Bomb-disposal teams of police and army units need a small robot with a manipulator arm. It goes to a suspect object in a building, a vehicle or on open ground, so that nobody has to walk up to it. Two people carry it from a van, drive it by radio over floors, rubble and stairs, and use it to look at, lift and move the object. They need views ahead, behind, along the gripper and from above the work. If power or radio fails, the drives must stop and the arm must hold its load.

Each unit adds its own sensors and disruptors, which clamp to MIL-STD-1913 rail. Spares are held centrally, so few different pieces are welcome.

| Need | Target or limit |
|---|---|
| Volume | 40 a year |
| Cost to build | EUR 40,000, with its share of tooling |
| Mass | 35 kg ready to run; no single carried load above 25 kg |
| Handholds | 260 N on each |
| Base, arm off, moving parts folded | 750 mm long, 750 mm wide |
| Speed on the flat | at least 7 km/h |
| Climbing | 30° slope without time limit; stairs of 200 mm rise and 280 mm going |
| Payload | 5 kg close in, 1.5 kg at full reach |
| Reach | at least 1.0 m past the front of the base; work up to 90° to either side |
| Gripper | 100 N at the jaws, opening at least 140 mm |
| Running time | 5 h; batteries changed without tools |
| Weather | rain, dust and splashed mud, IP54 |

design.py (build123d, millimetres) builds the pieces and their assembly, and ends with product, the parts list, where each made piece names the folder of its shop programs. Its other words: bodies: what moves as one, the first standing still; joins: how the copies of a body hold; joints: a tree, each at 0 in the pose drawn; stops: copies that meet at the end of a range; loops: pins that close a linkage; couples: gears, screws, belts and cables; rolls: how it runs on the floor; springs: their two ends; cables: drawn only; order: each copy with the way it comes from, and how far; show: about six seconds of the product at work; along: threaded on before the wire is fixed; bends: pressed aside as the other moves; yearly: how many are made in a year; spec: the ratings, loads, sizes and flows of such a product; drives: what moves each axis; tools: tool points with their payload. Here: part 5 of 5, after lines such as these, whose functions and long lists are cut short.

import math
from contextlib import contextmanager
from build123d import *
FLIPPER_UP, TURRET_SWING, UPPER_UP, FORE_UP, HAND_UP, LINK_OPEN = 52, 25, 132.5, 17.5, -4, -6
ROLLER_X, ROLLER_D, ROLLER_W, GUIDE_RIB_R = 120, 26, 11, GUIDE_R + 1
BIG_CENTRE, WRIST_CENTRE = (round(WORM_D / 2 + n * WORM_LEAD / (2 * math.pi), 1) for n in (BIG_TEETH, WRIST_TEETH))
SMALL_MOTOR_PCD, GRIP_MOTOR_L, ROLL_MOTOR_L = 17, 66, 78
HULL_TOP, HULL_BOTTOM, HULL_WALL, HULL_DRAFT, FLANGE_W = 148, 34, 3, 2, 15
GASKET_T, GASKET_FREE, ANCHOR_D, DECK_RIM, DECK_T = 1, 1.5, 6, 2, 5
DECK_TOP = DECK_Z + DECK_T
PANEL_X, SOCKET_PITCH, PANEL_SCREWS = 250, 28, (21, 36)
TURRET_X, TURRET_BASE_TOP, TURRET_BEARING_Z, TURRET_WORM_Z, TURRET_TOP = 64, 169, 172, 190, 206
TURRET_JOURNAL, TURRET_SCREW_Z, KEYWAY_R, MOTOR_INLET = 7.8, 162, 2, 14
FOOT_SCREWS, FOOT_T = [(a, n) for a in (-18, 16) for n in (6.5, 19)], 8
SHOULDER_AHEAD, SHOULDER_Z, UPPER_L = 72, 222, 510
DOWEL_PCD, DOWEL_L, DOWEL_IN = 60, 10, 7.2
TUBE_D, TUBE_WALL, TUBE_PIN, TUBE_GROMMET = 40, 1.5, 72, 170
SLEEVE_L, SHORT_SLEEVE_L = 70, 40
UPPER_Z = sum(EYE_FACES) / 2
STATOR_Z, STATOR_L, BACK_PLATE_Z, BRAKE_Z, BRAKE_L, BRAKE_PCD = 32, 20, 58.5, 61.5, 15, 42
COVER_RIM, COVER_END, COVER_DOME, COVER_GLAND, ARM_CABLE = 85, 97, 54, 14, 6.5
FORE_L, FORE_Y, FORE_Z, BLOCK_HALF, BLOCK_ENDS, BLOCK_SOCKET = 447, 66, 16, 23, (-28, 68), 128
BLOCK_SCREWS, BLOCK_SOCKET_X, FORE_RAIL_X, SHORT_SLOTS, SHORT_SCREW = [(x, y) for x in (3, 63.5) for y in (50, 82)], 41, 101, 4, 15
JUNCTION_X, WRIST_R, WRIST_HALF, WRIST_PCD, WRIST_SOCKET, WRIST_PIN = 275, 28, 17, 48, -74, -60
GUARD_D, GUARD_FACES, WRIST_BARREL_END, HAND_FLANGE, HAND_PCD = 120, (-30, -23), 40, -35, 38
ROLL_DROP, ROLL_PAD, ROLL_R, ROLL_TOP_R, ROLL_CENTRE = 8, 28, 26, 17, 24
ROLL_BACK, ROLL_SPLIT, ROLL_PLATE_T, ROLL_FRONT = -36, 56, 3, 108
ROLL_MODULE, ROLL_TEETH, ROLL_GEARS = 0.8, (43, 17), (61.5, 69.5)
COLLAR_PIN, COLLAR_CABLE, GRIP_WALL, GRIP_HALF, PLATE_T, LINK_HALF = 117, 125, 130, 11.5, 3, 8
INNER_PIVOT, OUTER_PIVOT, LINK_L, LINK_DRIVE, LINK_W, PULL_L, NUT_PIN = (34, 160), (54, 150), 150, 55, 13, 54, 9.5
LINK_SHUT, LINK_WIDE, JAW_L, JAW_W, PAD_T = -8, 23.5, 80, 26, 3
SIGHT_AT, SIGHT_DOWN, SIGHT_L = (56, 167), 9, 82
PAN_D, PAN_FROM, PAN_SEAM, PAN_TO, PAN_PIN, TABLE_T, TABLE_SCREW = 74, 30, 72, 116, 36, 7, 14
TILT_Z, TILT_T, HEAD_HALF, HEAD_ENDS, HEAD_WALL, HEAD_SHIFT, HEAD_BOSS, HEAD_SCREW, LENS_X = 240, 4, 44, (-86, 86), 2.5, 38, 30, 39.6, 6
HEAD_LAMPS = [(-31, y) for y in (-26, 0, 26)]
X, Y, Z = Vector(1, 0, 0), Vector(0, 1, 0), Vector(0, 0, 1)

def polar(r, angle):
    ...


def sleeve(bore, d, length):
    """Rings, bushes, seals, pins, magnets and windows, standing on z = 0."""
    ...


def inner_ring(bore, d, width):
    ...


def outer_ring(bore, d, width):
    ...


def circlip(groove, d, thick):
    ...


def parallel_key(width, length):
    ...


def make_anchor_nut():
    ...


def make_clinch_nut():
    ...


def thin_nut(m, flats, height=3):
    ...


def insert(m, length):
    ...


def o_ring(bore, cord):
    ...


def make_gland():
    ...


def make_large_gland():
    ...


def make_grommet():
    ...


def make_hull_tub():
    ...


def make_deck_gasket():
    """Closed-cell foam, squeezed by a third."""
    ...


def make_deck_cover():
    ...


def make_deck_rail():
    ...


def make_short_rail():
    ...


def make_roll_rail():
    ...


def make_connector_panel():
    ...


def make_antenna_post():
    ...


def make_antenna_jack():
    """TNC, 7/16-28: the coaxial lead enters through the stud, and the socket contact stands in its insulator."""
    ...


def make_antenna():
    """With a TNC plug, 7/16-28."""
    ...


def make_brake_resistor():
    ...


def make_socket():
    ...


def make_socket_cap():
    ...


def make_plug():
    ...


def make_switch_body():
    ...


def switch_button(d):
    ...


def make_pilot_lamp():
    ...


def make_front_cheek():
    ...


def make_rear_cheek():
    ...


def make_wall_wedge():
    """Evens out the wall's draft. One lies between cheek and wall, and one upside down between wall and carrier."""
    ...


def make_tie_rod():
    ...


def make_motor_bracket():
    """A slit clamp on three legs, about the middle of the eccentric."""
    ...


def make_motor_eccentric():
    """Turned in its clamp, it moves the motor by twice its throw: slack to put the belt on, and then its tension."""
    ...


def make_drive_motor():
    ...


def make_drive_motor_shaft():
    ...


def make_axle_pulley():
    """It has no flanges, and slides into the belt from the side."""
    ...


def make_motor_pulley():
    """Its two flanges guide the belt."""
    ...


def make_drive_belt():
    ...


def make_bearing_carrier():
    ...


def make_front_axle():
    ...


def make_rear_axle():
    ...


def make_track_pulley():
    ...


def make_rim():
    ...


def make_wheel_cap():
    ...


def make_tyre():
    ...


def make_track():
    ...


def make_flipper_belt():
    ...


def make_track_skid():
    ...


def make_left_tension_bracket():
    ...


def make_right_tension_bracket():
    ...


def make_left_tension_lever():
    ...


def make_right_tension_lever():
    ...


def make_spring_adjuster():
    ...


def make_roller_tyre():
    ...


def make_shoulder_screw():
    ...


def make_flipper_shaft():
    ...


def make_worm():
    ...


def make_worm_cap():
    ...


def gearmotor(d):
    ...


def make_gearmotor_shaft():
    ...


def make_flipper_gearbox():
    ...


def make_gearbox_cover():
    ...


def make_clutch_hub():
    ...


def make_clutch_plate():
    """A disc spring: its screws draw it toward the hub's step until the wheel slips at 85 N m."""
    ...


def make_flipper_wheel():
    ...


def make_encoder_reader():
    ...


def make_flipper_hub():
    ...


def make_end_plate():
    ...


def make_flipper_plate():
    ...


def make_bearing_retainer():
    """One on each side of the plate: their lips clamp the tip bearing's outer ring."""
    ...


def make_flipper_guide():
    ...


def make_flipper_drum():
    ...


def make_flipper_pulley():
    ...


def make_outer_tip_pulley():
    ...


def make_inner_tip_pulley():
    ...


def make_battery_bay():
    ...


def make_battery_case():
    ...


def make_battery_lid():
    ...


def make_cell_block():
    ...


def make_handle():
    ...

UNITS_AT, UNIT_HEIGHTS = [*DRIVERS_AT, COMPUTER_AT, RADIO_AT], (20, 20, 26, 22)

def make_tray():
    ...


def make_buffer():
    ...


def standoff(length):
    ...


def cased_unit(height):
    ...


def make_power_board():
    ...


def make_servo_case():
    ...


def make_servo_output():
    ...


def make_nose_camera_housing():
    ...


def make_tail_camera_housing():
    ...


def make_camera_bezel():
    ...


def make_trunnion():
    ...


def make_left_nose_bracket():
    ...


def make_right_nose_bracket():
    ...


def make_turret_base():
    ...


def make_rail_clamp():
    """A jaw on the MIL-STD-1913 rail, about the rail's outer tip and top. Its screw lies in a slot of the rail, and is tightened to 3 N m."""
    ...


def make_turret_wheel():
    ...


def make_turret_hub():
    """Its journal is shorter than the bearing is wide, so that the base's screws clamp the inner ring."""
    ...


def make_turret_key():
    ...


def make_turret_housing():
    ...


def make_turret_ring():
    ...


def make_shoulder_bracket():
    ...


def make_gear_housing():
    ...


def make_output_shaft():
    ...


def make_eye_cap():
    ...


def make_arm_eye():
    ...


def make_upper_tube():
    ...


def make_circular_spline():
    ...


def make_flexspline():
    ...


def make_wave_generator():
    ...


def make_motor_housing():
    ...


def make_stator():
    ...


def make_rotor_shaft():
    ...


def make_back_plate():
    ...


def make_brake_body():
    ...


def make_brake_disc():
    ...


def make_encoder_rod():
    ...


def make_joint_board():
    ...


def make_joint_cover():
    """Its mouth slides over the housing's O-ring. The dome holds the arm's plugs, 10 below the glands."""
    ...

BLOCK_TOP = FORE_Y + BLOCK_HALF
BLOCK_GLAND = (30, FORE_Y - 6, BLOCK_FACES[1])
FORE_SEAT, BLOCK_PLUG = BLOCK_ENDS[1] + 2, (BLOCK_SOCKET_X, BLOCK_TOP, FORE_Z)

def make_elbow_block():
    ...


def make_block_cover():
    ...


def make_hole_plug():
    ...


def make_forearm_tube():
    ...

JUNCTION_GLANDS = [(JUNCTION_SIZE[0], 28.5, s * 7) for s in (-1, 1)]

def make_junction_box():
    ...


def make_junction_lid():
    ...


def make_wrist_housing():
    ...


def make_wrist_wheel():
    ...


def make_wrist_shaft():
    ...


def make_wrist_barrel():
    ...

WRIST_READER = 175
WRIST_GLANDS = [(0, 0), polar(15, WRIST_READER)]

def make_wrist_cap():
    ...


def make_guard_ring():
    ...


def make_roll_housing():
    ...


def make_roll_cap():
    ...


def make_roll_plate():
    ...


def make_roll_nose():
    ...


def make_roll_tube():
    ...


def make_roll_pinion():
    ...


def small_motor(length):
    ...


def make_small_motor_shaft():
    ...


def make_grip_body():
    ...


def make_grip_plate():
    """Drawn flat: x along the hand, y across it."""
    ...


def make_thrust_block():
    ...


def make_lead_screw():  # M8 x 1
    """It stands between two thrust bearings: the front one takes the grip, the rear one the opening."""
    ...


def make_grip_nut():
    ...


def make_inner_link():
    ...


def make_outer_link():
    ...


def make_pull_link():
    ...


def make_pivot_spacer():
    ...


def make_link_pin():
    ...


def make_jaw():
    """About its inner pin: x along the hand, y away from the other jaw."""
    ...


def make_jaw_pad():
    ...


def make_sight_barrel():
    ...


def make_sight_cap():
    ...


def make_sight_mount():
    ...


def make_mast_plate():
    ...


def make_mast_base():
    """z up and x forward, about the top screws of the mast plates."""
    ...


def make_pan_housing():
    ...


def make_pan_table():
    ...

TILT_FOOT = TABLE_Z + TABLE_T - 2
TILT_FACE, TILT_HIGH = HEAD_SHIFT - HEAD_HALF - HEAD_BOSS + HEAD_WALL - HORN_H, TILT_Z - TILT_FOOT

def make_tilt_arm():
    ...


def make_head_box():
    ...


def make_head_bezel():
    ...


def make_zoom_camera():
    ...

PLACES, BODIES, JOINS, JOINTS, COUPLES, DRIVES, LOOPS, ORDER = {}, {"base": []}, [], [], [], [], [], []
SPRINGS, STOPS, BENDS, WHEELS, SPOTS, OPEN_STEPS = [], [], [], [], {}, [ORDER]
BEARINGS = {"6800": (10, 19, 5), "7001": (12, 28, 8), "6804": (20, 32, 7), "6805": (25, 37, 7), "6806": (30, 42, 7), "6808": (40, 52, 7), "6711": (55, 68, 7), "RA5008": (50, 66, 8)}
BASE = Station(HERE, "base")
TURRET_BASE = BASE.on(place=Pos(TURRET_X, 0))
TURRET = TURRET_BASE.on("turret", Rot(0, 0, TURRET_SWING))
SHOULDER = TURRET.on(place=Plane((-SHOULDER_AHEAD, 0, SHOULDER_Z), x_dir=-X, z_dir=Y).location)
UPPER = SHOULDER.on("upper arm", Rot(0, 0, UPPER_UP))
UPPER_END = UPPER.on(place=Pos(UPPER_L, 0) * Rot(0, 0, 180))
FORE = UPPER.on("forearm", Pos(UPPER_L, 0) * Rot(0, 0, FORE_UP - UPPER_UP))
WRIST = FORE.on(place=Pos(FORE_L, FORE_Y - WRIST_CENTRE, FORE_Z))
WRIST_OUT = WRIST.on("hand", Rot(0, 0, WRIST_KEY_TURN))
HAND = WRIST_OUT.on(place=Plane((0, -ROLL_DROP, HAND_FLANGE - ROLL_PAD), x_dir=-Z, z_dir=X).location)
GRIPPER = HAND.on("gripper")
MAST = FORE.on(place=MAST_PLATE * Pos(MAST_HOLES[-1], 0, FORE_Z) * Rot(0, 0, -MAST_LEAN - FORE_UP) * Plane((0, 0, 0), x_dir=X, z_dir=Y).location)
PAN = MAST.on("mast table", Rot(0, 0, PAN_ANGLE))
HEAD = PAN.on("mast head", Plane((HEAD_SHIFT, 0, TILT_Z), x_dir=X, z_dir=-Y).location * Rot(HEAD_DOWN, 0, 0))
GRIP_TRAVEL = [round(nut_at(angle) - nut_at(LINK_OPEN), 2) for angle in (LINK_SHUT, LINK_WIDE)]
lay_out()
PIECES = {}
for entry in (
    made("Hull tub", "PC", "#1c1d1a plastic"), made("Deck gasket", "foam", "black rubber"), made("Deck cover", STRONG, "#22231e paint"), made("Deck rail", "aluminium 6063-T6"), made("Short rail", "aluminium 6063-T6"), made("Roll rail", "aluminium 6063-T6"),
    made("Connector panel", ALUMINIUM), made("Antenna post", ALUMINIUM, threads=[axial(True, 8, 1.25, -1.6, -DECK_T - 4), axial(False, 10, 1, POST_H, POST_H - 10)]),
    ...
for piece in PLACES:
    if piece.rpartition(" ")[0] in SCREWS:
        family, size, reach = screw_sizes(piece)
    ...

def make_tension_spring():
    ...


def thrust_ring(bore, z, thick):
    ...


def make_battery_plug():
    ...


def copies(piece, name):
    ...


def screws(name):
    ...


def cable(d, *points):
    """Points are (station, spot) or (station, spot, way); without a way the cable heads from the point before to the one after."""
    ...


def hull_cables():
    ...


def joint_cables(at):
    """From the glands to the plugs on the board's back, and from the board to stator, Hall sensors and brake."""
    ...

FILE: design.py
def arm_cables():
    motor, sight, tube, along, end = SPOTS["turret motor"], SPOTS["sight"], UPPER.on(place=Pos(0, 0, UPPER_Z)), FORE.on(place=Pos(0, FORE_Y, FORE_Z)), COVER_END + 15
    yield cable(ARM_CABLE, (BASE, (PANEL_X, SOCKET_PITCH, DECK_TOP + 30), Z), (BASE, (PANEL_X, SOCKET_PITCH, DECK_TOP + 62), Z), (BASE, (PANEL_X - 14, 2, DECK_TOP + 90), -X - Y * 2), (BASE, (PANEL_X - 46, -46, DECK_TOP + 54)), (BASE, (150, -30, DECK_TOP + 40)), (BASE, (122, 44, DECK_TOP + 60)),
                (motor, (48, -24, MOTOR_INLET + 24), Y - Z), (motor, (16, 0, MOTOR_INLET), -X))  # both ends stand upright, and the slack hangs over the deck between panel and turret
    yield cable(ARM_CABLE, (motor, (0, -8, 0), -Z), (motor, (10, -40, -30)), (SHOULDER, (-44, -4, end + 30)), (SHOULDER, (-COVER_GLAND, 0, end), -Z))
    yield cable(2, (TURRET, (0, 5, TURRET_TOP - 2), Z), (TURRET, (0, 5, TURRET_TOP + FOOT_T), Z), (TURRET, (8, 30, TURRET_TOP + FOOT_T + 8)), (motor, (18, 9, 20)), (motor, (14, 0, -8)), (motor, (8, 0, 0), Z))
    yield cable(ARM_CABLE, (SHOULDER, (COVER_GLAND, 0, end), Z), (SHOULDER, (8, 30, end + 24)), (UPPER, (90, 0, 70)), (tube, (TUBE_GROMMET, 0, 34), -Z), (tube, (TUBE_GROMMET, 0, 14), -Z), (tube, (TUBE_GROMMET + 25, 0, -4), X),
                (tube, (UPPER_L - TUBE_GROMMET - 25, 0, -4), X), (tube, (UPPER_L - TUBE_GROMMET, 0, 14), Z), (tube, (UPPER_L - TUBE_GROMMET, 0, 34), Z), (UPPER_END, (90, 0, 70)), (FORE, (-8, -30, end + 24)), (FORE, (-COVER_GLAND, 0, end), -Z))
    yield from joint_cables(SHOULDER)
    yield from joint_cables(FORE)
    x, y, z = BLOCK_GLAND
    yield cable(5, (FORE, (COVER_GLAND, 0, end), Z), (FORE, (22, 30, end + 24)), (FORE, (x, y, end - 6), -Z), (FORE, (x, y, z - 8), -Z), (along, (58, -3, 0), X), (along, (JUNCTION_X - 30, -3, 0), X))
    yield cable(3, (FORE, (BLOCK_SOCKET_X, BLOCK_TOP - 14, FORE_Z), -Y), (along, (60, 4, 0), X), (along, (JUNCTION_X - 30, 4, 0), X))
    yield cable(4, (along, (JUNCTION_X - 30, -3, 0), X), (SPOTS["wrist motor"], (0, 0, 0), Z))
    (x, y, z), (u, v) = JUNCTION_GLANDS[1], WRIST_GLANDS[1]
    yield cable(3.5, (WRIST, (*polar(17, WRIST_READER), 27.5), Z), (WRIST, (u, v, WRIST_BARREL_END - 3), Z), (WRIST, (u, v, WRIST_BARREL_END + 16), Z), (WRIST, (-36, 10, WRIST_BARREL_END + 24)), (WRIST, (-76, WRIST_CENTRE + 14, 42)),
                (along, (JUNCTION_X + x + 14, y, z), -X), (along, (JUNCTION_X + 20, y, z), -X), (along, (JUNCTION_X + 2, 17, 4)), (along, (JUNCTION_X + 16, 2, 4)), (SPOTS["wrist motor"], (4, 4, 0), Z))
    (x, y, z), back = JUNCTION_GLANDS[0], ROLL_SPLIT - ROLL_MOTOR_L
    under = ROLL_CENTRE - 11
    yield cable(4, (along, (JUNCTION_X - 30, 4, 0), X), (along, (JUNCTION_X, 17, -2)), (along, (JUNCTION_X + 20, y, z), X), (along, (JUNCTION_X + x + 14, y, z), X), (WRIST, (-80, WRIST_CENTRE + 32, 26)), (WRIST, (-18, 12, WRIST_BARREL_END + 38)),
                (WRIST, (0, 0, WRIST_BARREL_END + 16), -Z), (WRIST_OUT, (0, 0, HAND_FLANGE - 10), -Z), (HAND, (-6, 0, -6)), (HAND, (0, under, back + 5), Y))
    yield cable(3, (HAND, (2, under, back + 12), -Y), (HAND, (4, -8, 4)), (HAND, (0, -6, 26)), (HAND, (0, 0, ROLL_SPLIT - 8), Z), (GRIPPER, (0, 0, GRIP_WALL - GRIP_MOTOR_L), Z))
    yield cable(1.3, (HAND, (2, under, back + 18), -Y), (HAND, (8, 2, 10)), (HAND, (4, 4, 30)), (HAND, (0, 8, ROLL_SPLIT), Z), (GRIPPER, (0, 11.75, ROLL_GEARS[0] + 2), Z), (GRIPPER, (0, 11.75, COLLAR_CABLE - 4), Z), (GRIPPER, (0, 16, COLLAR_CABLE), Y))
    yield cable(3, (GRIPPER, (0, 16, COLLAR_CABLE), Y), (GRIPPER, (0, 24, COLLAR_CABLE), Y), (GRIPPER, (16, 31, 121)), (GRIPPER, (33, 50, 114)), (sight, (14, 0, -SIGHT_L / 2 - 30)), (sight, (0, 0, -SIGHT_L / 2 - 16), Z), (sight, (0, 0, 1), Z))
    x, y, z = BLOCK_PLUG
    yield cable(5, (FORE, (x, y + 30, z), Y), (FORE, (x, y + 60, z), Y), (MAST, (56, -30, 52)), (MAST, (-24, -54, 84)), (MAST, (-124, -36, 60)), (MAST, (-164, -16, -18)), (MAST, (-116, -4, -88)), (MAST, (-30, 0, -82)),
                (MAST, (2, 0, -44), Z), (MAST, (2, 0, -18), Z), (MAST, (2, 0, 20), Z), (MAST, (0, 0, PAN_TO - 40.5), Z))
    arm = PAN.on(place=Pos(0, 0, TILT_FOOT))
    yield cable(3.5, (MAST, (0, 0, PAN_TO - 40.5), Z), (arm, (0, 0, TILT_T + 2), Z), (arm, (-24, 24, 26)), (arm, (TILT_FACE - 10, 22, 62)), (arm, (TILT_FACE - 20, 4, TILT_HIGH - 12)), (arm, (TILT_FACE - TILT_T - 2, 0, TILT_HIGH), X),
                (HEAD, (-2, 0, 0), X), (HEAD, (LENS_X + 8, 0, HEAD_ENDS[1] - 64), Z))
    for x, y in HEAD_LAMPS:
        yield cable(1.5, (HEAD, (LENS_X - 22, y / 2, HEAD_ENDS[1] - 40), -X), (HEAD, (x, y, HEAD_ENDS[1]), Z))


# Supply. Each battery gives 25.2 V (29.4 full) and 25 A through its own ideal diode and a 30 A fuse on the power board; the computer holds the sum of all drives under 50 A.
# Motor rail, 25.2 V 50 A, behind an 80 A DC relay with precharge. The stop button's first contact drops that relay; its second takes the enable from the traction drivers and the computer,
#   which stops the other drives over CAN. A timer on the power board, outside the computer, also drops the relay once the radio's link output, led in by the radio's supply cable, has not pulsed for 0.5 s.
#   It closes the relay again when the pulses return, and the computer keeps all drives disabled until the operator sends a new start command. The red pilot lamp shows that the rail is live. Above 31 V a chopper puts the braking current into the resistor under the deck (14 A, 100 W on average).
#   Behind 25 A fuses, the two traction drivers (20 A each, with brake output; one cable each to motor, encoder and brake);
#   behind a 10 A fuse, the flipper motor (built-in driver and brake, 7 A; the flipper encoder hangs on it) and, by way of the computer's cables, the nose servo;
#   behind a 20 A fuse, the three deck sockets. From the rail the arm takes at most 19 A: shoulder 6, elbow 4, turret 3, wrist 3, hand 2, mast 1.
# The arm's cable carries the motor rail (1.5 mm2 as far as the elbow), 12 V, CAN and two video pairs from the deck plug through turret motor (with the turret encoder), shoulder board, elbow board
#   and elbow block to the wrist motor (with the wrist encoder), roll motor, grip motor and gripper camera, and by the block's socket to the mast's servos, camera and lamps.
# Video: one pair for the gripper camera and one for the mast camera; from each deck socket a cable of their own takes them to the computer's encoder, as from the nose and tail cameras.
# Each joint board drives its stator (8 A peak, 1.1 N m) and its brake (0.25 A), and reads the output's magnet. Turret, wrist and roll motor switch their own brakes.
# Logic rail, 12 V 3 A, from the power board's converter behind the power switch: computer, radio, and all cameras with their lamps.
#   Loudspeaker and microphone hang on the computer, the antennas' jacks on the radio.
CABLES = [*hull_cables(), *arm_cables()]
REACH_DOWN = {"turret": -TURRET_SWING, "shoulder": -58, "elbow": -10, "wrist": 6, "wrist roll": 0}

if __name__ == "__main__":
    assembly = Compound(children=[
        *copies(make_hull_tub(), "Hull tub"),  # Hull tub
        *copies(make_anchor_nut(), "Anchor nut"),  # Anchor nut
        *copies(sleeve(4.3, ANCHOR_D, HULL_WALL + GASKET_T), "Flange spacer"),  # Flange spacer
        *copies(make_tail_camera_housing(), "Tail camera housing"),  # Tail camera housing
        *copies(sleeve(0, 20, 20), "Hull camera"),  # Hull camera
        *copies(make_camera_bezel(), "Camera bezel"),  # Camera bezel
        *copies(sleeve(0, 24, 2), "Camera window"),  # Camera window
        *copies(sleeve(0, 18, 4), "Lamp"),  # Lamp
        *copies(make_gland(), "Gland"),  # Gland
        *copies(thin_nut(8, 11), "Gland nut"),  # Gland nut
        *copies(make_battery_bay(), "Battery bay"),  # Battery bay
        *copies(insert(4, 8), "Insert M4"),  # Insert M4
        *copies(sleeve(12.2, 20, 12), "Battery socket"),  # Battery socket
        *copies(make_handle(), "Handle"),  # Handle
        *copies(make_track_skid(), "Track skid"),  # Track skid
        *copies(make_buffer(), "Rubber buffer"),  # Rubber buffer
        *copies(sleeve(4.1, 7, 1), "Bonded seal M4"),  # Bonded seal M4
        *copies(sleeve(5.1, 8.5, 1), "Bonded seal M5"),  # Bonded seal M5
        *copies(make_tray(), "Tray"),  # Tray
        *copies(make_clinch_nut(), "Clinch nut"),  # Clinch nut
        *copies(standoff(8), "Standoff M3x8"),  # Standoff M3x8
        *copies(make_power_board(), "Power board"),  # Power board
        *copies(cased_unit(UNIT_HEIGHTS[0]), "Traction driver"),  # Traction driver
        *copies(cased_unit(UNIT_HEIGHTS[2]), "Computer"),  # Computer
        *copies(cased_unit(UNIT_HEIGHTS[3]), "Radio"),  # Radio
        *copies(make_flipper_gearbox(), "Flipper gearbox"),  # Flipper gearbox
        *copies(gearmotor(36), "Flipper motor"),  # Flipper motor
        *copies(make_gearmotor_shaft(), "Flipper motor shaft"),  # Flipper motor shaft
        *copies(gearmotor(32), "Gearmotor"),  # Gearmotor
        *copies(make_gearmotor_shaft(), "Gearmotor shaft"),  # Gearmotor shaft
        *copies(make_worm(), "Worm"),  # Worm
        *copies(outer_ring(*BEARINGS["7001"]), "Bearing 7001 outer ring"),  # Bearing 7001 outer ring
        *copies(inner_ring(*BEARINGS["7001"]), "Bearing 7001 inner ring"),  # Bearing 7001 inner ring
        *copies(sleeve(1.8, 3.05, 14), "Worm pin"),  # Worm pin
        *copies(make_worm_cap(), "Worm cap"),  # Worm cap
        *copies(outer_ring(*BEARINGS["6805"]), "Bearing 6805 outer ring"),  # Bearing 6805 outer ring
        *copies(inner_ring(*BEARINGS["6805"]), "Bearing 6805 inner ring"),  # Bearing 6805 inner ring
        *copies(make_clutch_hub(), "Clutch hub"),  # Clutch hub
        *copies(make_flipper_wheel(), "Flipper wheel"),  # Flipper wheel
        *copies(make_clutch_plate(), "Clutch plate"),  # Clutch plate
        *copies(make_gearbox_cover(), "Gearbox cover"),  # Gearbox cover
        *copies(sleeve(25.04, 30, 4), "Flipper encoder ring"),  # Flipper encoder ring
        *copies(make_encoder_reader(), "Flipper encoder reader"),  # Flipper encoder reader
        *copies(make_tie_rod(), "Tie rod"),  # Tie rod
        *copies(make_front_cheek(), "Front cheek"),  # Front cheek
        *copies(make_wall_wedge(), "Wall wedge"),  # Wall wedge
        *copies(make_motor_eccentric(), "Motor eccentric"),  # Motor eccentric
        *copies(make_motor_bracket(), "Motor bracket"),  # Motor bracket
        *copies(thin_nut(4, 7, 3.2), "Nut M4"),  # Nut M4
        *copies(make_drive_motor(), "Drive motor"),  # Drive motor
        *copies(make_drive_motor_shaft(), "Drive motor shaft"),  # Drive motor shaft
        *copies(make_motor_pulley(), "Motor pulley"),  # Motor pulley
        *copies(make_rear_cheek(), "Rear cheek"),  # Rear cheek
        *copies(make_bearing_carrier(), "Bearing carrier"),  # Bearing carrier
        *copies(sleeve(28, 37, 4), "Axle seal"),  # Axle seal
        *copies(make_front_axle(), "Front axle"),  # Front axle
        *copies(circlip(23.9, 28.6, 1.2), "Circlip 25"),  # Circlip 25
        *copies(sleeve(17.03, 19.06, 15), "Shaft bush"),  # Shaft bush
        *copies(make_rear_axle(), "Rear axle"),  # Rear axle
        *copies(sleeve(0, 17.4, 6), "Axle plug"),  # Axle plug
        *copies(parallel_key(5, 16), "Key 5x16"),  # Key 5x16
        *copies(make_axle_pulley(), "Axle pulley"),  # Axle pulley
        *copies(make_drive_belt(), "Drive belt"),  # Drive belt
        *copies(make_flipper_shaft(), "Flipper shaft"),  # Flipper shaft
        *copies(sleeve(3, 5.06, 24), "Clutch pin"),  # Clutch pin
        *copies(make_deck_gasket(), "Deck gasket"),  # Deck gasket
        *copies(make_deck_cover(), "Deck cover"),  # Deck cover
        *copies(make_deck_rail(), "Deck rail"),  # Deck rail
        *copies(make_connector_panel(), "Connector panel"),  # Connector panel
        *copies(make_socket(), "Socket"),  # Socket
        *copies(thin_nut(16, 19), "Panel nut"),  # Panel nut
        *copies(make_socket_cap(), "Socket cap"),  # Socket cap
        *copies(make_switch_body(), "Stop switch"),  # Stop switch
        *copies(switch_button(30), "Stop button"),  # Stop button
        *copies(make_pilot_lamp(), "Pilot lamp"),  # Pilot lamp
        *copies(make_brake_resistor(), "Brake resistor"),  # Brake resistor
        *copies(make_switch_body(), "Power switch"),  # Power switch
        *copies(switch_button(13), "Power button"),  # Power button
        *copies(make_antenna_post(), "Antenna post"),  # Antenna post
        *copies(make_antenna_jack(), "Antenna jack"),  # Antenna jack
        *copies(make_antenna(), "Antenna"),  # Antenna
        *copies(sleeve(0, 36, 8), "Loudspeaker"),  # Loudspeaker
        *copies(sleeve(0, 10, 5), "Microphone"),  # Microphone
        *copies(make_nose_camera_housing(), "Nose camera housing"),  # Nose camera housing
        *copies(make_servo_case(), "Servo case"),  # Servo case
        *copies(make_servo_output(), "Servo output"),  # Servo output
        *copies(make_trunnion(), "Trunnion"),  # Trunnion
        *copies(make_left_nose_bracket(), "Left nose bracket"),  # Left nose bracket
        *copies(make_right_nose_bracket(), "Right nose bracket"),  # Right nose bracket
        *copies(make_left_tension_bracket(), "Left tension bracket"),  # Left tension bracket
        *copies(insert(5, 12), "Insert M5"),  # Insert M5
        *copies(insert(6, 10), "Insert M6"),  # Insert M6
        *copies(make_spring_adjuster(), "Spring adjuster"),  # Spring adjuster
        *copies(make_tension_spring(), "Tension spring"),  # Tension spring
        *copies(make_left_tension_lever(), "Left tension lever"),  # Left tension lever
        *copies(make_shoulder_screw(), "Shoulder screw"),  # Shoulder screw
        *copies(sleeve(6.05, 10, ROLLER_W), "Roller hub"),  # Roller hub
        *copies(make_roller_tyre(), "Roller tyre"),  # Roller tyre
        *copies(make_right_tension_bracket(), "Right tension bracket"),  # Right tension bracket
        *copies(make_right_tension_lever(), "Right tension lever"),  # Right tension lever
        *copies(make_track_pulley(), "Track pulley"),  # Track pulley
        *copies(make_track(), "Track"),  # Track
        *copies(make_rim(), "Rim"),  # Rim
        *copies(make_tyre(), "Tyre"),  # Tyre
        *copies(o_ring(17, 1.5), "Shaft O ring"),  # Shaft O ring
        *copies(make_wheel_cap(), "Wheel cap"),  # Wheel cap
        *copies(make_flipper_drum(), "Flipper drum"),  # Flipper drum
        *copies(make_flipper_pulley(), "Flipper pulley"),  # Flipper pulley
        *copies(parallel_key(5, 18), "Key 5x18"),  # Key 5x18
        *copies(make_flipper_plate(), "Flipper plate"),  # Flipper plate
        *copies(outer_ring(*BEARINGS["6711"]), "Bearing 6711 outer ring"),  # Bearing 6711 outer ring
        *copies(inner_ring(*BEARINGS["6711"]), "Bearing 6711 inner ring"),  # Bearing 6711 inner ring
        *copies(make_bearing_retainer(), "Bearing retainer"),  # Bearing retainer
        *copies(make_outer_tip_pulley(), "Outer tip pulley"),  # Outer tip pulley
        *copies(make_inner_tip_pulley(), "Inner tip pulley"),  # Inner tip pulley
        *copies(make_flipper_guide(), "Flipper guide"),  # Flipper guide
        *copies(make_flipper_hub(), "Flipper hub"),  # Flipper hub
        *copies(make_end_plate(), "End plate"),  # End plate
        *copies(make_flipper_belt(), "Flipper belt"),  # Flipper belt
        *copies(make_turret_housing(), "Turret housing"),  # Turret housing
        *copies(make_turret_hub(), "Turret hub"),  # Turret hub
        *copies(make_turret_key(), "Key 12x16"),  # Key 12x16
        *copies(make_turret_wheel(), "Turret wheel"),  # Turret wheel
        *copies(outer_ring(*BEARINGS["RA5008"]), "Bearing RA5008 outer ring"),  # Bearing RA5008 outer ring
        *copies(inner_ring(*BEARINGS["RA5008"]), "Bearing RA5008 inner ring"),  # Bearing RA5008 inner ring
        *copies(make_turret_ring(), "Turret ring"),  # Turret ring
        *copies(make_turret_base(), "Turret base"),  # Turret base
        *copies(sleeve(0, 6, 3), "Encoder magnet"),  # Encoder magnet
        *copies(sleeve(0, 20, 6), "Turret encoder"),  # Turret encoder
        *copies(make_shoulder_bracket(), "Shoulder bracket"),  # Shoulder bracket
        *copies(sleeve(4.3, 5.45, 8), "Cable bush 5.5x8"),  # Cable bush 5.5x8
        *copies(make_gear_housing(), "Gear housing"),  # Gear housing
        *copies(sleeve(42, 52, 4), "Joint seal"),  # Joint seal
        *copies(outer_ring(*BEARINGS["6808"]), "Bearing 6808 outer ring"),  # Bearing 6808 outer ring
        *copies(inner_ring(*BEARINGS["6808"]), "Bearing 6808 inner ring"),  # Bearing 6808 inner ring
        *copies(make_upper_tube(), "Upper tube"),  # Upper tube
        *copies(sleeve(TUBE_D - 0.03, TUBE_D + 2, SLEEVE_L), "Tube sleeve"),  # Tube sleeve
        *copies(make_arm_eye(), "Arm eye"),  # Arm eye
        *copies(make_grommet(), "Grommet"),  # Grommet
        *copies(circlip(37.5, 43.6, 1.75), "Circlip 40"),  # Circlip 40
        *copies(make_output_shaft(), "Output shaft"),  # Output shaft
        *copies(sleeve(0, 4, DOWEL_L), "Eye dowel"),  # Eye dowel
        *copies(make_eye_cap(), "Eye cap"),  # Eye cap
        *copies(make_flexspline(), "Flexspline"),  # Flexspline
        *copies(make_circular_spline(), "Circular spline"),  # Circular spline
        *copies(make_motor_housing(), "Motor housing"),  # Motor housing
        *copies(outer_ring(*BEARINGS["6800"]), "Bearing 6800 outer ring"),  # Bearing 6800 outer ring
        *copies(inner_ring(*BEARINGS["6800"]), "Bearing 6800 inner ring"),  # Bearing 6800 inner ring
        *copies(make_stator(), "Stator"),  # Stator
        *copies(make_rotor_shaft(), "Rotor shaft"),  # Rotor shaft
        *copies(sleeve(26, 33.8, STATOR_L), "Rotor"),  # Rotor
        *copies(make_wave_generator(), "Wave generator"),  # Wave generator
        *copies(circlip(8.4, 12, 1), "Circlip 9"),  # Circlip 9
        *copies(make_back_plate(), "Back plate"),  # Back plate
        *copies(make_brake_body(), "Brake body"),  # Brake body
        *copies(make_brake_disc(), "Brake disc"),  # Brake disc
        *copies(make_encoder_rod(), "Encoder rod"),  # Encoder rod
        *copies(standoff(18), "Standoff M3x18"),  # Standoff M3x18
        *copies(make_joint_board(), "Joint board"),  # Joint board
        *copies(o_ring(73.5, 1.5), "Cover O ring"),  # Cover O ring
        *copies(make_joint_cover(), "Joint cover"),  # Joint cover
        *copies(make_large_gland(), "Large gland"),  # Large gland
        *copies(sleeve(3.1, 6, 1), "Bonded seal M3"),  # Bonded seal M3
        *copies(make_elbow_block(), "Elbow block"),  # Elbow block
        *copies(make_block_cover(), "Block cover"),  # Block cover
        *copies(make_hole_plug(), "Hole plug"),  # Hole plug
        *copies(make_forearm_tube(), "Forearm tube"),  # Forearm tube
        *copies(make_short_rail(), "Short rail"),  # Short rail
        *copies(sleeve(TUBE_D - 0.03, TUBE_D + 2, SHORT_SLEEVE_L), "Short tube sleeve"),  # Short tube sleeve
        *copies(make_junction_box(), "Junction box"),  # Junction box
        *copies(make_junction_lid(), "Junction lid"),  # Junction lid
        *copies(make_wrist_housing(), "Wrist housing"),  # Wrist housing
        *copies(make_wrist_wheel(), "Wrist wheel"),  # Wrist wheel
        *copies(make_guard_ring(), "Guard ring"),  # Guard ring
        *copies(make_roll_housing(), "Roll housing"),  # Roll housing
        *copies(make_roll_rail(), "Roll rail"),  # Roll rail
        *copies(sleeve(10, 15.95, 5), "Cable bush 16x5"),  # Cable bush 16x5
        *copies(make_roll_plate(), "Roll plate"),  # Roll plate
        *copies(small_motor(ROLL_MOTOR_L), "Roll motor"),  # Roll motor
        *copies(make_small_motor_shaft(), "Roll motor shaft"),  # Roll motor shaft
        *copies(make_roll_pinion(), "Roll pinion"),  # Roll pinion
        *copies(make_roll_nose(), "Roll nose"),  # Roll nose
        *copies(outer_ring(*BEARINGS["6806"]), "Bearing 6806 outer ring"),  # Bearing 6806 outer ring
        *copies(inner_ring(*BEARINGS["6806"]), "Bearing 6806 inner ring"),  # Bearing 6806 inner ring
        *copies(make_roll_tube(), "Roll tube"),  # Roll tube
        *copies(make_grip_body(), "Grip body"),  # Grip body
        *copies(small_motor(GRIP_MOTOR_L), "Grip motor"),  # Grip motor
        *copies(make_small_motor_shaft(), "Grip motor shaft"),  # Grip motor shaft
        *copies(make_roll_cap(), "Roll cap"),  # Roll cap
        *copies(make_lead_screw(), "Lead screw"),  # Lead screw
        *copies(make_grip_nut(), "Grip nut"),  # Grip nut
        *copies(thrust_ring(6.2, 2.7, 1.8), "Thrust bearing seat"),  # Thrust bearing seat
        *copies(thrust_ring(6, 0, 2.5), "Thrust bearing race"),  # Thrust bearing race
        *copies(make_thrust_block(), "Thrust block"),  # Thrust block
        *copies(make_grip_plate(), "Grip plate"),  # Grip plate
        *copies(make_pivot_spacer(), "Pivot spacer"),  # Pivot spacer
        *copies(make_inner_link(), "Inner link"),  # Inner link
        *copies(make_outer_link(), "Outer link"),  # Outer link
        *copies(make_pull_link(), "Pull link"),  # Pull link
        *copies(sleeve(0, 4, 22), "Pull pin"),  # Pull pin
        *copies(make_jaw(), "Jaw"),  # Jaw
        *copies(make_jaw_pad(), "Jaw pad"),  # Jaw pad
        *copies(make_link_pin(), "Link pin"),  # Link pin
        *copies(make_sight_barrel(), "Sight barrel"),  # Sight barrel
        *copies(sleeve(0, 24, 30), "Gripper camera"),  # Gripper camera
        *copies(make_sight_cap(), "Sight cap"),  # Sight cap
        *copies(make_sight_mount(), "Sight mount"),  # Sight mount
        *copies(make_wrist_shaft(), "Wrist shaft"),  # Wrist shaft
        *copies(parallel_key(4, 14), "Key 4x14"),  # Key 4x14
        *copies(sleeve(20.05, 23.5, 3.5), "Spacer ring"),  # Spacer ring
        *copies(outer_ring(*BEARINGS["6804"]), "Bearing 6804 outer ring"),  # Bearing 6804 outer ring
        *copies(inner_ring(*BEARINGS["6804"]), "Bearing 6804 inner ring"),  # Bearing 6804 inner ring
        *copies(make_wrist_barrel(), "Wrist barrel"),  # Wrist barrel

        *copies(circlip(19, 23.6, 1.2), "Circlip 20"),  # Circlip 20
        *copies(sleeve(20.04, 30, 4), "Wrist encoder ring"),  # Wrist encoder ring
        *copies(make_encoder_reader(), "Wrist encoder reader"),  # Wrist encoder reader
        *copies(make_wrist_cap(), "Wrist cap"),  # Wrist cap
        *copies(make_pan_housing(), "Pan housing"),  # Pan housing
        *copies(make_mast_base(), "Mast base"),  # Mast base
        *copies(make_pan_table(), "Pan table"),  # Pan table
        *copies(make_tilt_arm(), "Tilt arm"),  # Tilt arm
        *copies(sleeve(5.6, 6.95, 9), "Cable bush 7x9"),  # Cable bush 7x9
        *copies(sleeve(5.6, 6.95, 4), "Cable bush 7x4"),  # Cable bush 7x4
        *copies(make_head_box(), "Head box"),  # Head box
        *copies(make_head_bezel(), "Head bezel"),  # Head bezel
        *copies(sleeve(0, 50, 2), "Head window"),  # Head window
        *copies(make_zoom_camera(), "Zoom camera"),  # Zoom camera
        *copies(make_mast_plate(), "Mast plate"),  # Mast plate
        *copies(make_plug(), "Plug"),  # Plug
        *copies(make_rail_clamp(), "Rail clamp"),  # Rail clamp
        *copies(make_battery_case(), "Battery case"),  # Battery case
        *copies(make_battery_plug(), "Battery plug"),  # Battery plug
        *copies(make_cell_block(), "Cell block"),  # Cell block
        *copies(make_battery_lid(), "Battery lid"),  # Battery lid
        *screws("Alloy button screw M3x8"),  # Alloy button screw M3x8
        *screws("Alloy cap screw M3x20"),  # Alloy cap screw M3x20
        *screws("Alloy cap screw M3x55"),  # Alloy cap screw M3x55
        *screws("Alloy cap screw M4x16"),  # Alloy cap screw M4x16
        *screws("Alloy cap screw M5x12"),  # Alloy cap screw M5x12
        *screws("Button screw M3x10"),  # Button screw M3x10
        *screws("Button screw M3x12"),  # Button screw M3x12
        *screws("Button screw M3x30"),  # Button screw M3x30
        *screws("Button screw M3x4"),  # Button screw M3x4
        *screws("Button screw M3x6"),  # Button screw M3x6
        *screws("Button screw M3x8"),  # Button screw M3x8
        *screws("Button screw M4x10"),  # Button screw M4x10
        *screws("Button screw M4x12"),  # Button screw M4x12
        *screws("Button screw M4x16"),  # Button screw M4x16
        *screws("Button screw M4x6"),  # Button screw M4x6
        *screws("Button screw M4x8"),  # Button screw M4x8
        *screws("Cap screw M2.5x12"),  # Cap screw M2.5x12
        *screws("Cap screw M2.5x6"),  # Cap screw M2.5x6
        *screws("Cap screw M2.5x8"),  # Cap screw M2.5x8
        *screws("Cap screw M2x6"),  # Cap screw M2x6
        *screws("Cap screw M2x8"),  # Cap screw M2x8
        *screws("Cap screw M3x10"),  # Cap screw M3x10
        *screws("Cap screw M3x12"),  # Cap screw M3x12
        *screws("Cap screw M3x30"),  # Cap screw M3x30
        *screws("Cap screw M4x22"),  # Cap screw M4x22
        *screws("Cap screw M4x8"),  # Cap screw M4x8
        *screws("Cap screw M5x16"),  # Cap screw M5x16
        *screws("Cap screw M5x20"),  # Cap screw M5x20
        *screws("Cap screw M5x22"),  # Cap screw M5x22
        *screws("Cap screw M5x40"),  # Cap screw M5x40
        *screws("Cap screw M6x20"),  # Cap screw M6x20
        *screws("Flat screw M3x10"),  # Flat screw M3x10
        *screws("Flat screw M3x6"),  # Flat screw M3x6
        *screws("Flat screw M3x8"),  # Flat screw M3x8
        *screws("Flat screw M4x10"),  # Flat screw M4x10
        *screws("Hex screw M4x12"),  # Hex screw M4x12
        *screws("Set screw M3x4"),  # Set screw M3x4
        *screws("Set screw M4x4"),  # Set screw M4x4
        *screws("Set screw M4x6"),  # Set screw M4x6
        *screws("Tapping screw 2.9x13"),  # Tapping screw 2.9x13
        *screws("Tapping screw 2.9x22"),  # Tapping screw 2.9x22
        *screws("Tapping screw 2.9x32"),  # Tapping screw 2.9x32
        *screws("Tapping screw 2.9x9.5"),  # Tapping screw 2.9x9.5
        *screws("Tapping screw 4.2x13"),  # Tapping screw 4.2x13
        *screws("Tapping screw 4.2x16"),  # Tapping screw 4.2x16
        *screws("Tapping screw 4.2x9.5"),  # Tapping screw 4.2x9.5
        *screws("Thumb screw M4x12"),  # Thumb screw M4x12
        *screws("Thumb screw M6x12"),  # Thumb screw M6x12
    ])

product = {
    "name": "PIAP reconnaissance and EOD robot",
    "yearly": 40,
    "pieces": PIECES,
    "bodies": BODIES,
    "joins": JOINS,
    "joints": JOINTS,
    "stops": STOPS,
    "loops": LOOPS,
    "couples": COUPLES,
    "springs": SPRINGS,
    "bends": BENDS,
    "drives": DRIVES,
    "tools": [{"on": "Grip body-1", "at": GRIPPER.spot(0, 0, 355), "payload_kg": 5}],
    "rolls": {"along": [-1, 0, 0], "wheels": WHEELS},
    "cables": CABLES,
    "order": ORDER,
    "show": [
        {"move": {"roll": 300, "flippers": 35, "mast pan": 50, "nose tilt": 25}, "seconds": 1.5},
        {"move": {**REACH_DOWN, "grip": GRIP_TRAVEL[1] - 2, "mast tilt": 45}, "seconds": 2},
        {"move": {**REACH_DOWN, "grip": 2}, "seconds": 1},
        {"move": {"turret": -55, "shoulder": -20, "elbow": 20, "wrist": 0, "wrist roll": 90, "grip": 2, "flippers": 0, "mast tilt": 10, "roll": 100}, "seconds": 2},
    ],
    "spec": {"grams": 26000, "volts": 25.2, "run_hours": 5,
             "work": [{"drive": "grip", "by": "motor", "out": "left inner link", "travel": LINK_WIDE - LINK_SHUT, "newtons": 100 * LINK_L, "rated": 1320}],
             "loads": [{"on": "Grip body-1", "newtons": 50, "way": [0, 0, -1], "at": GRIPPER.spot(0, 0, 355)}, {"on": "Handle-1", "newtons": 260, "way": [0, 0, 1]}]},
}
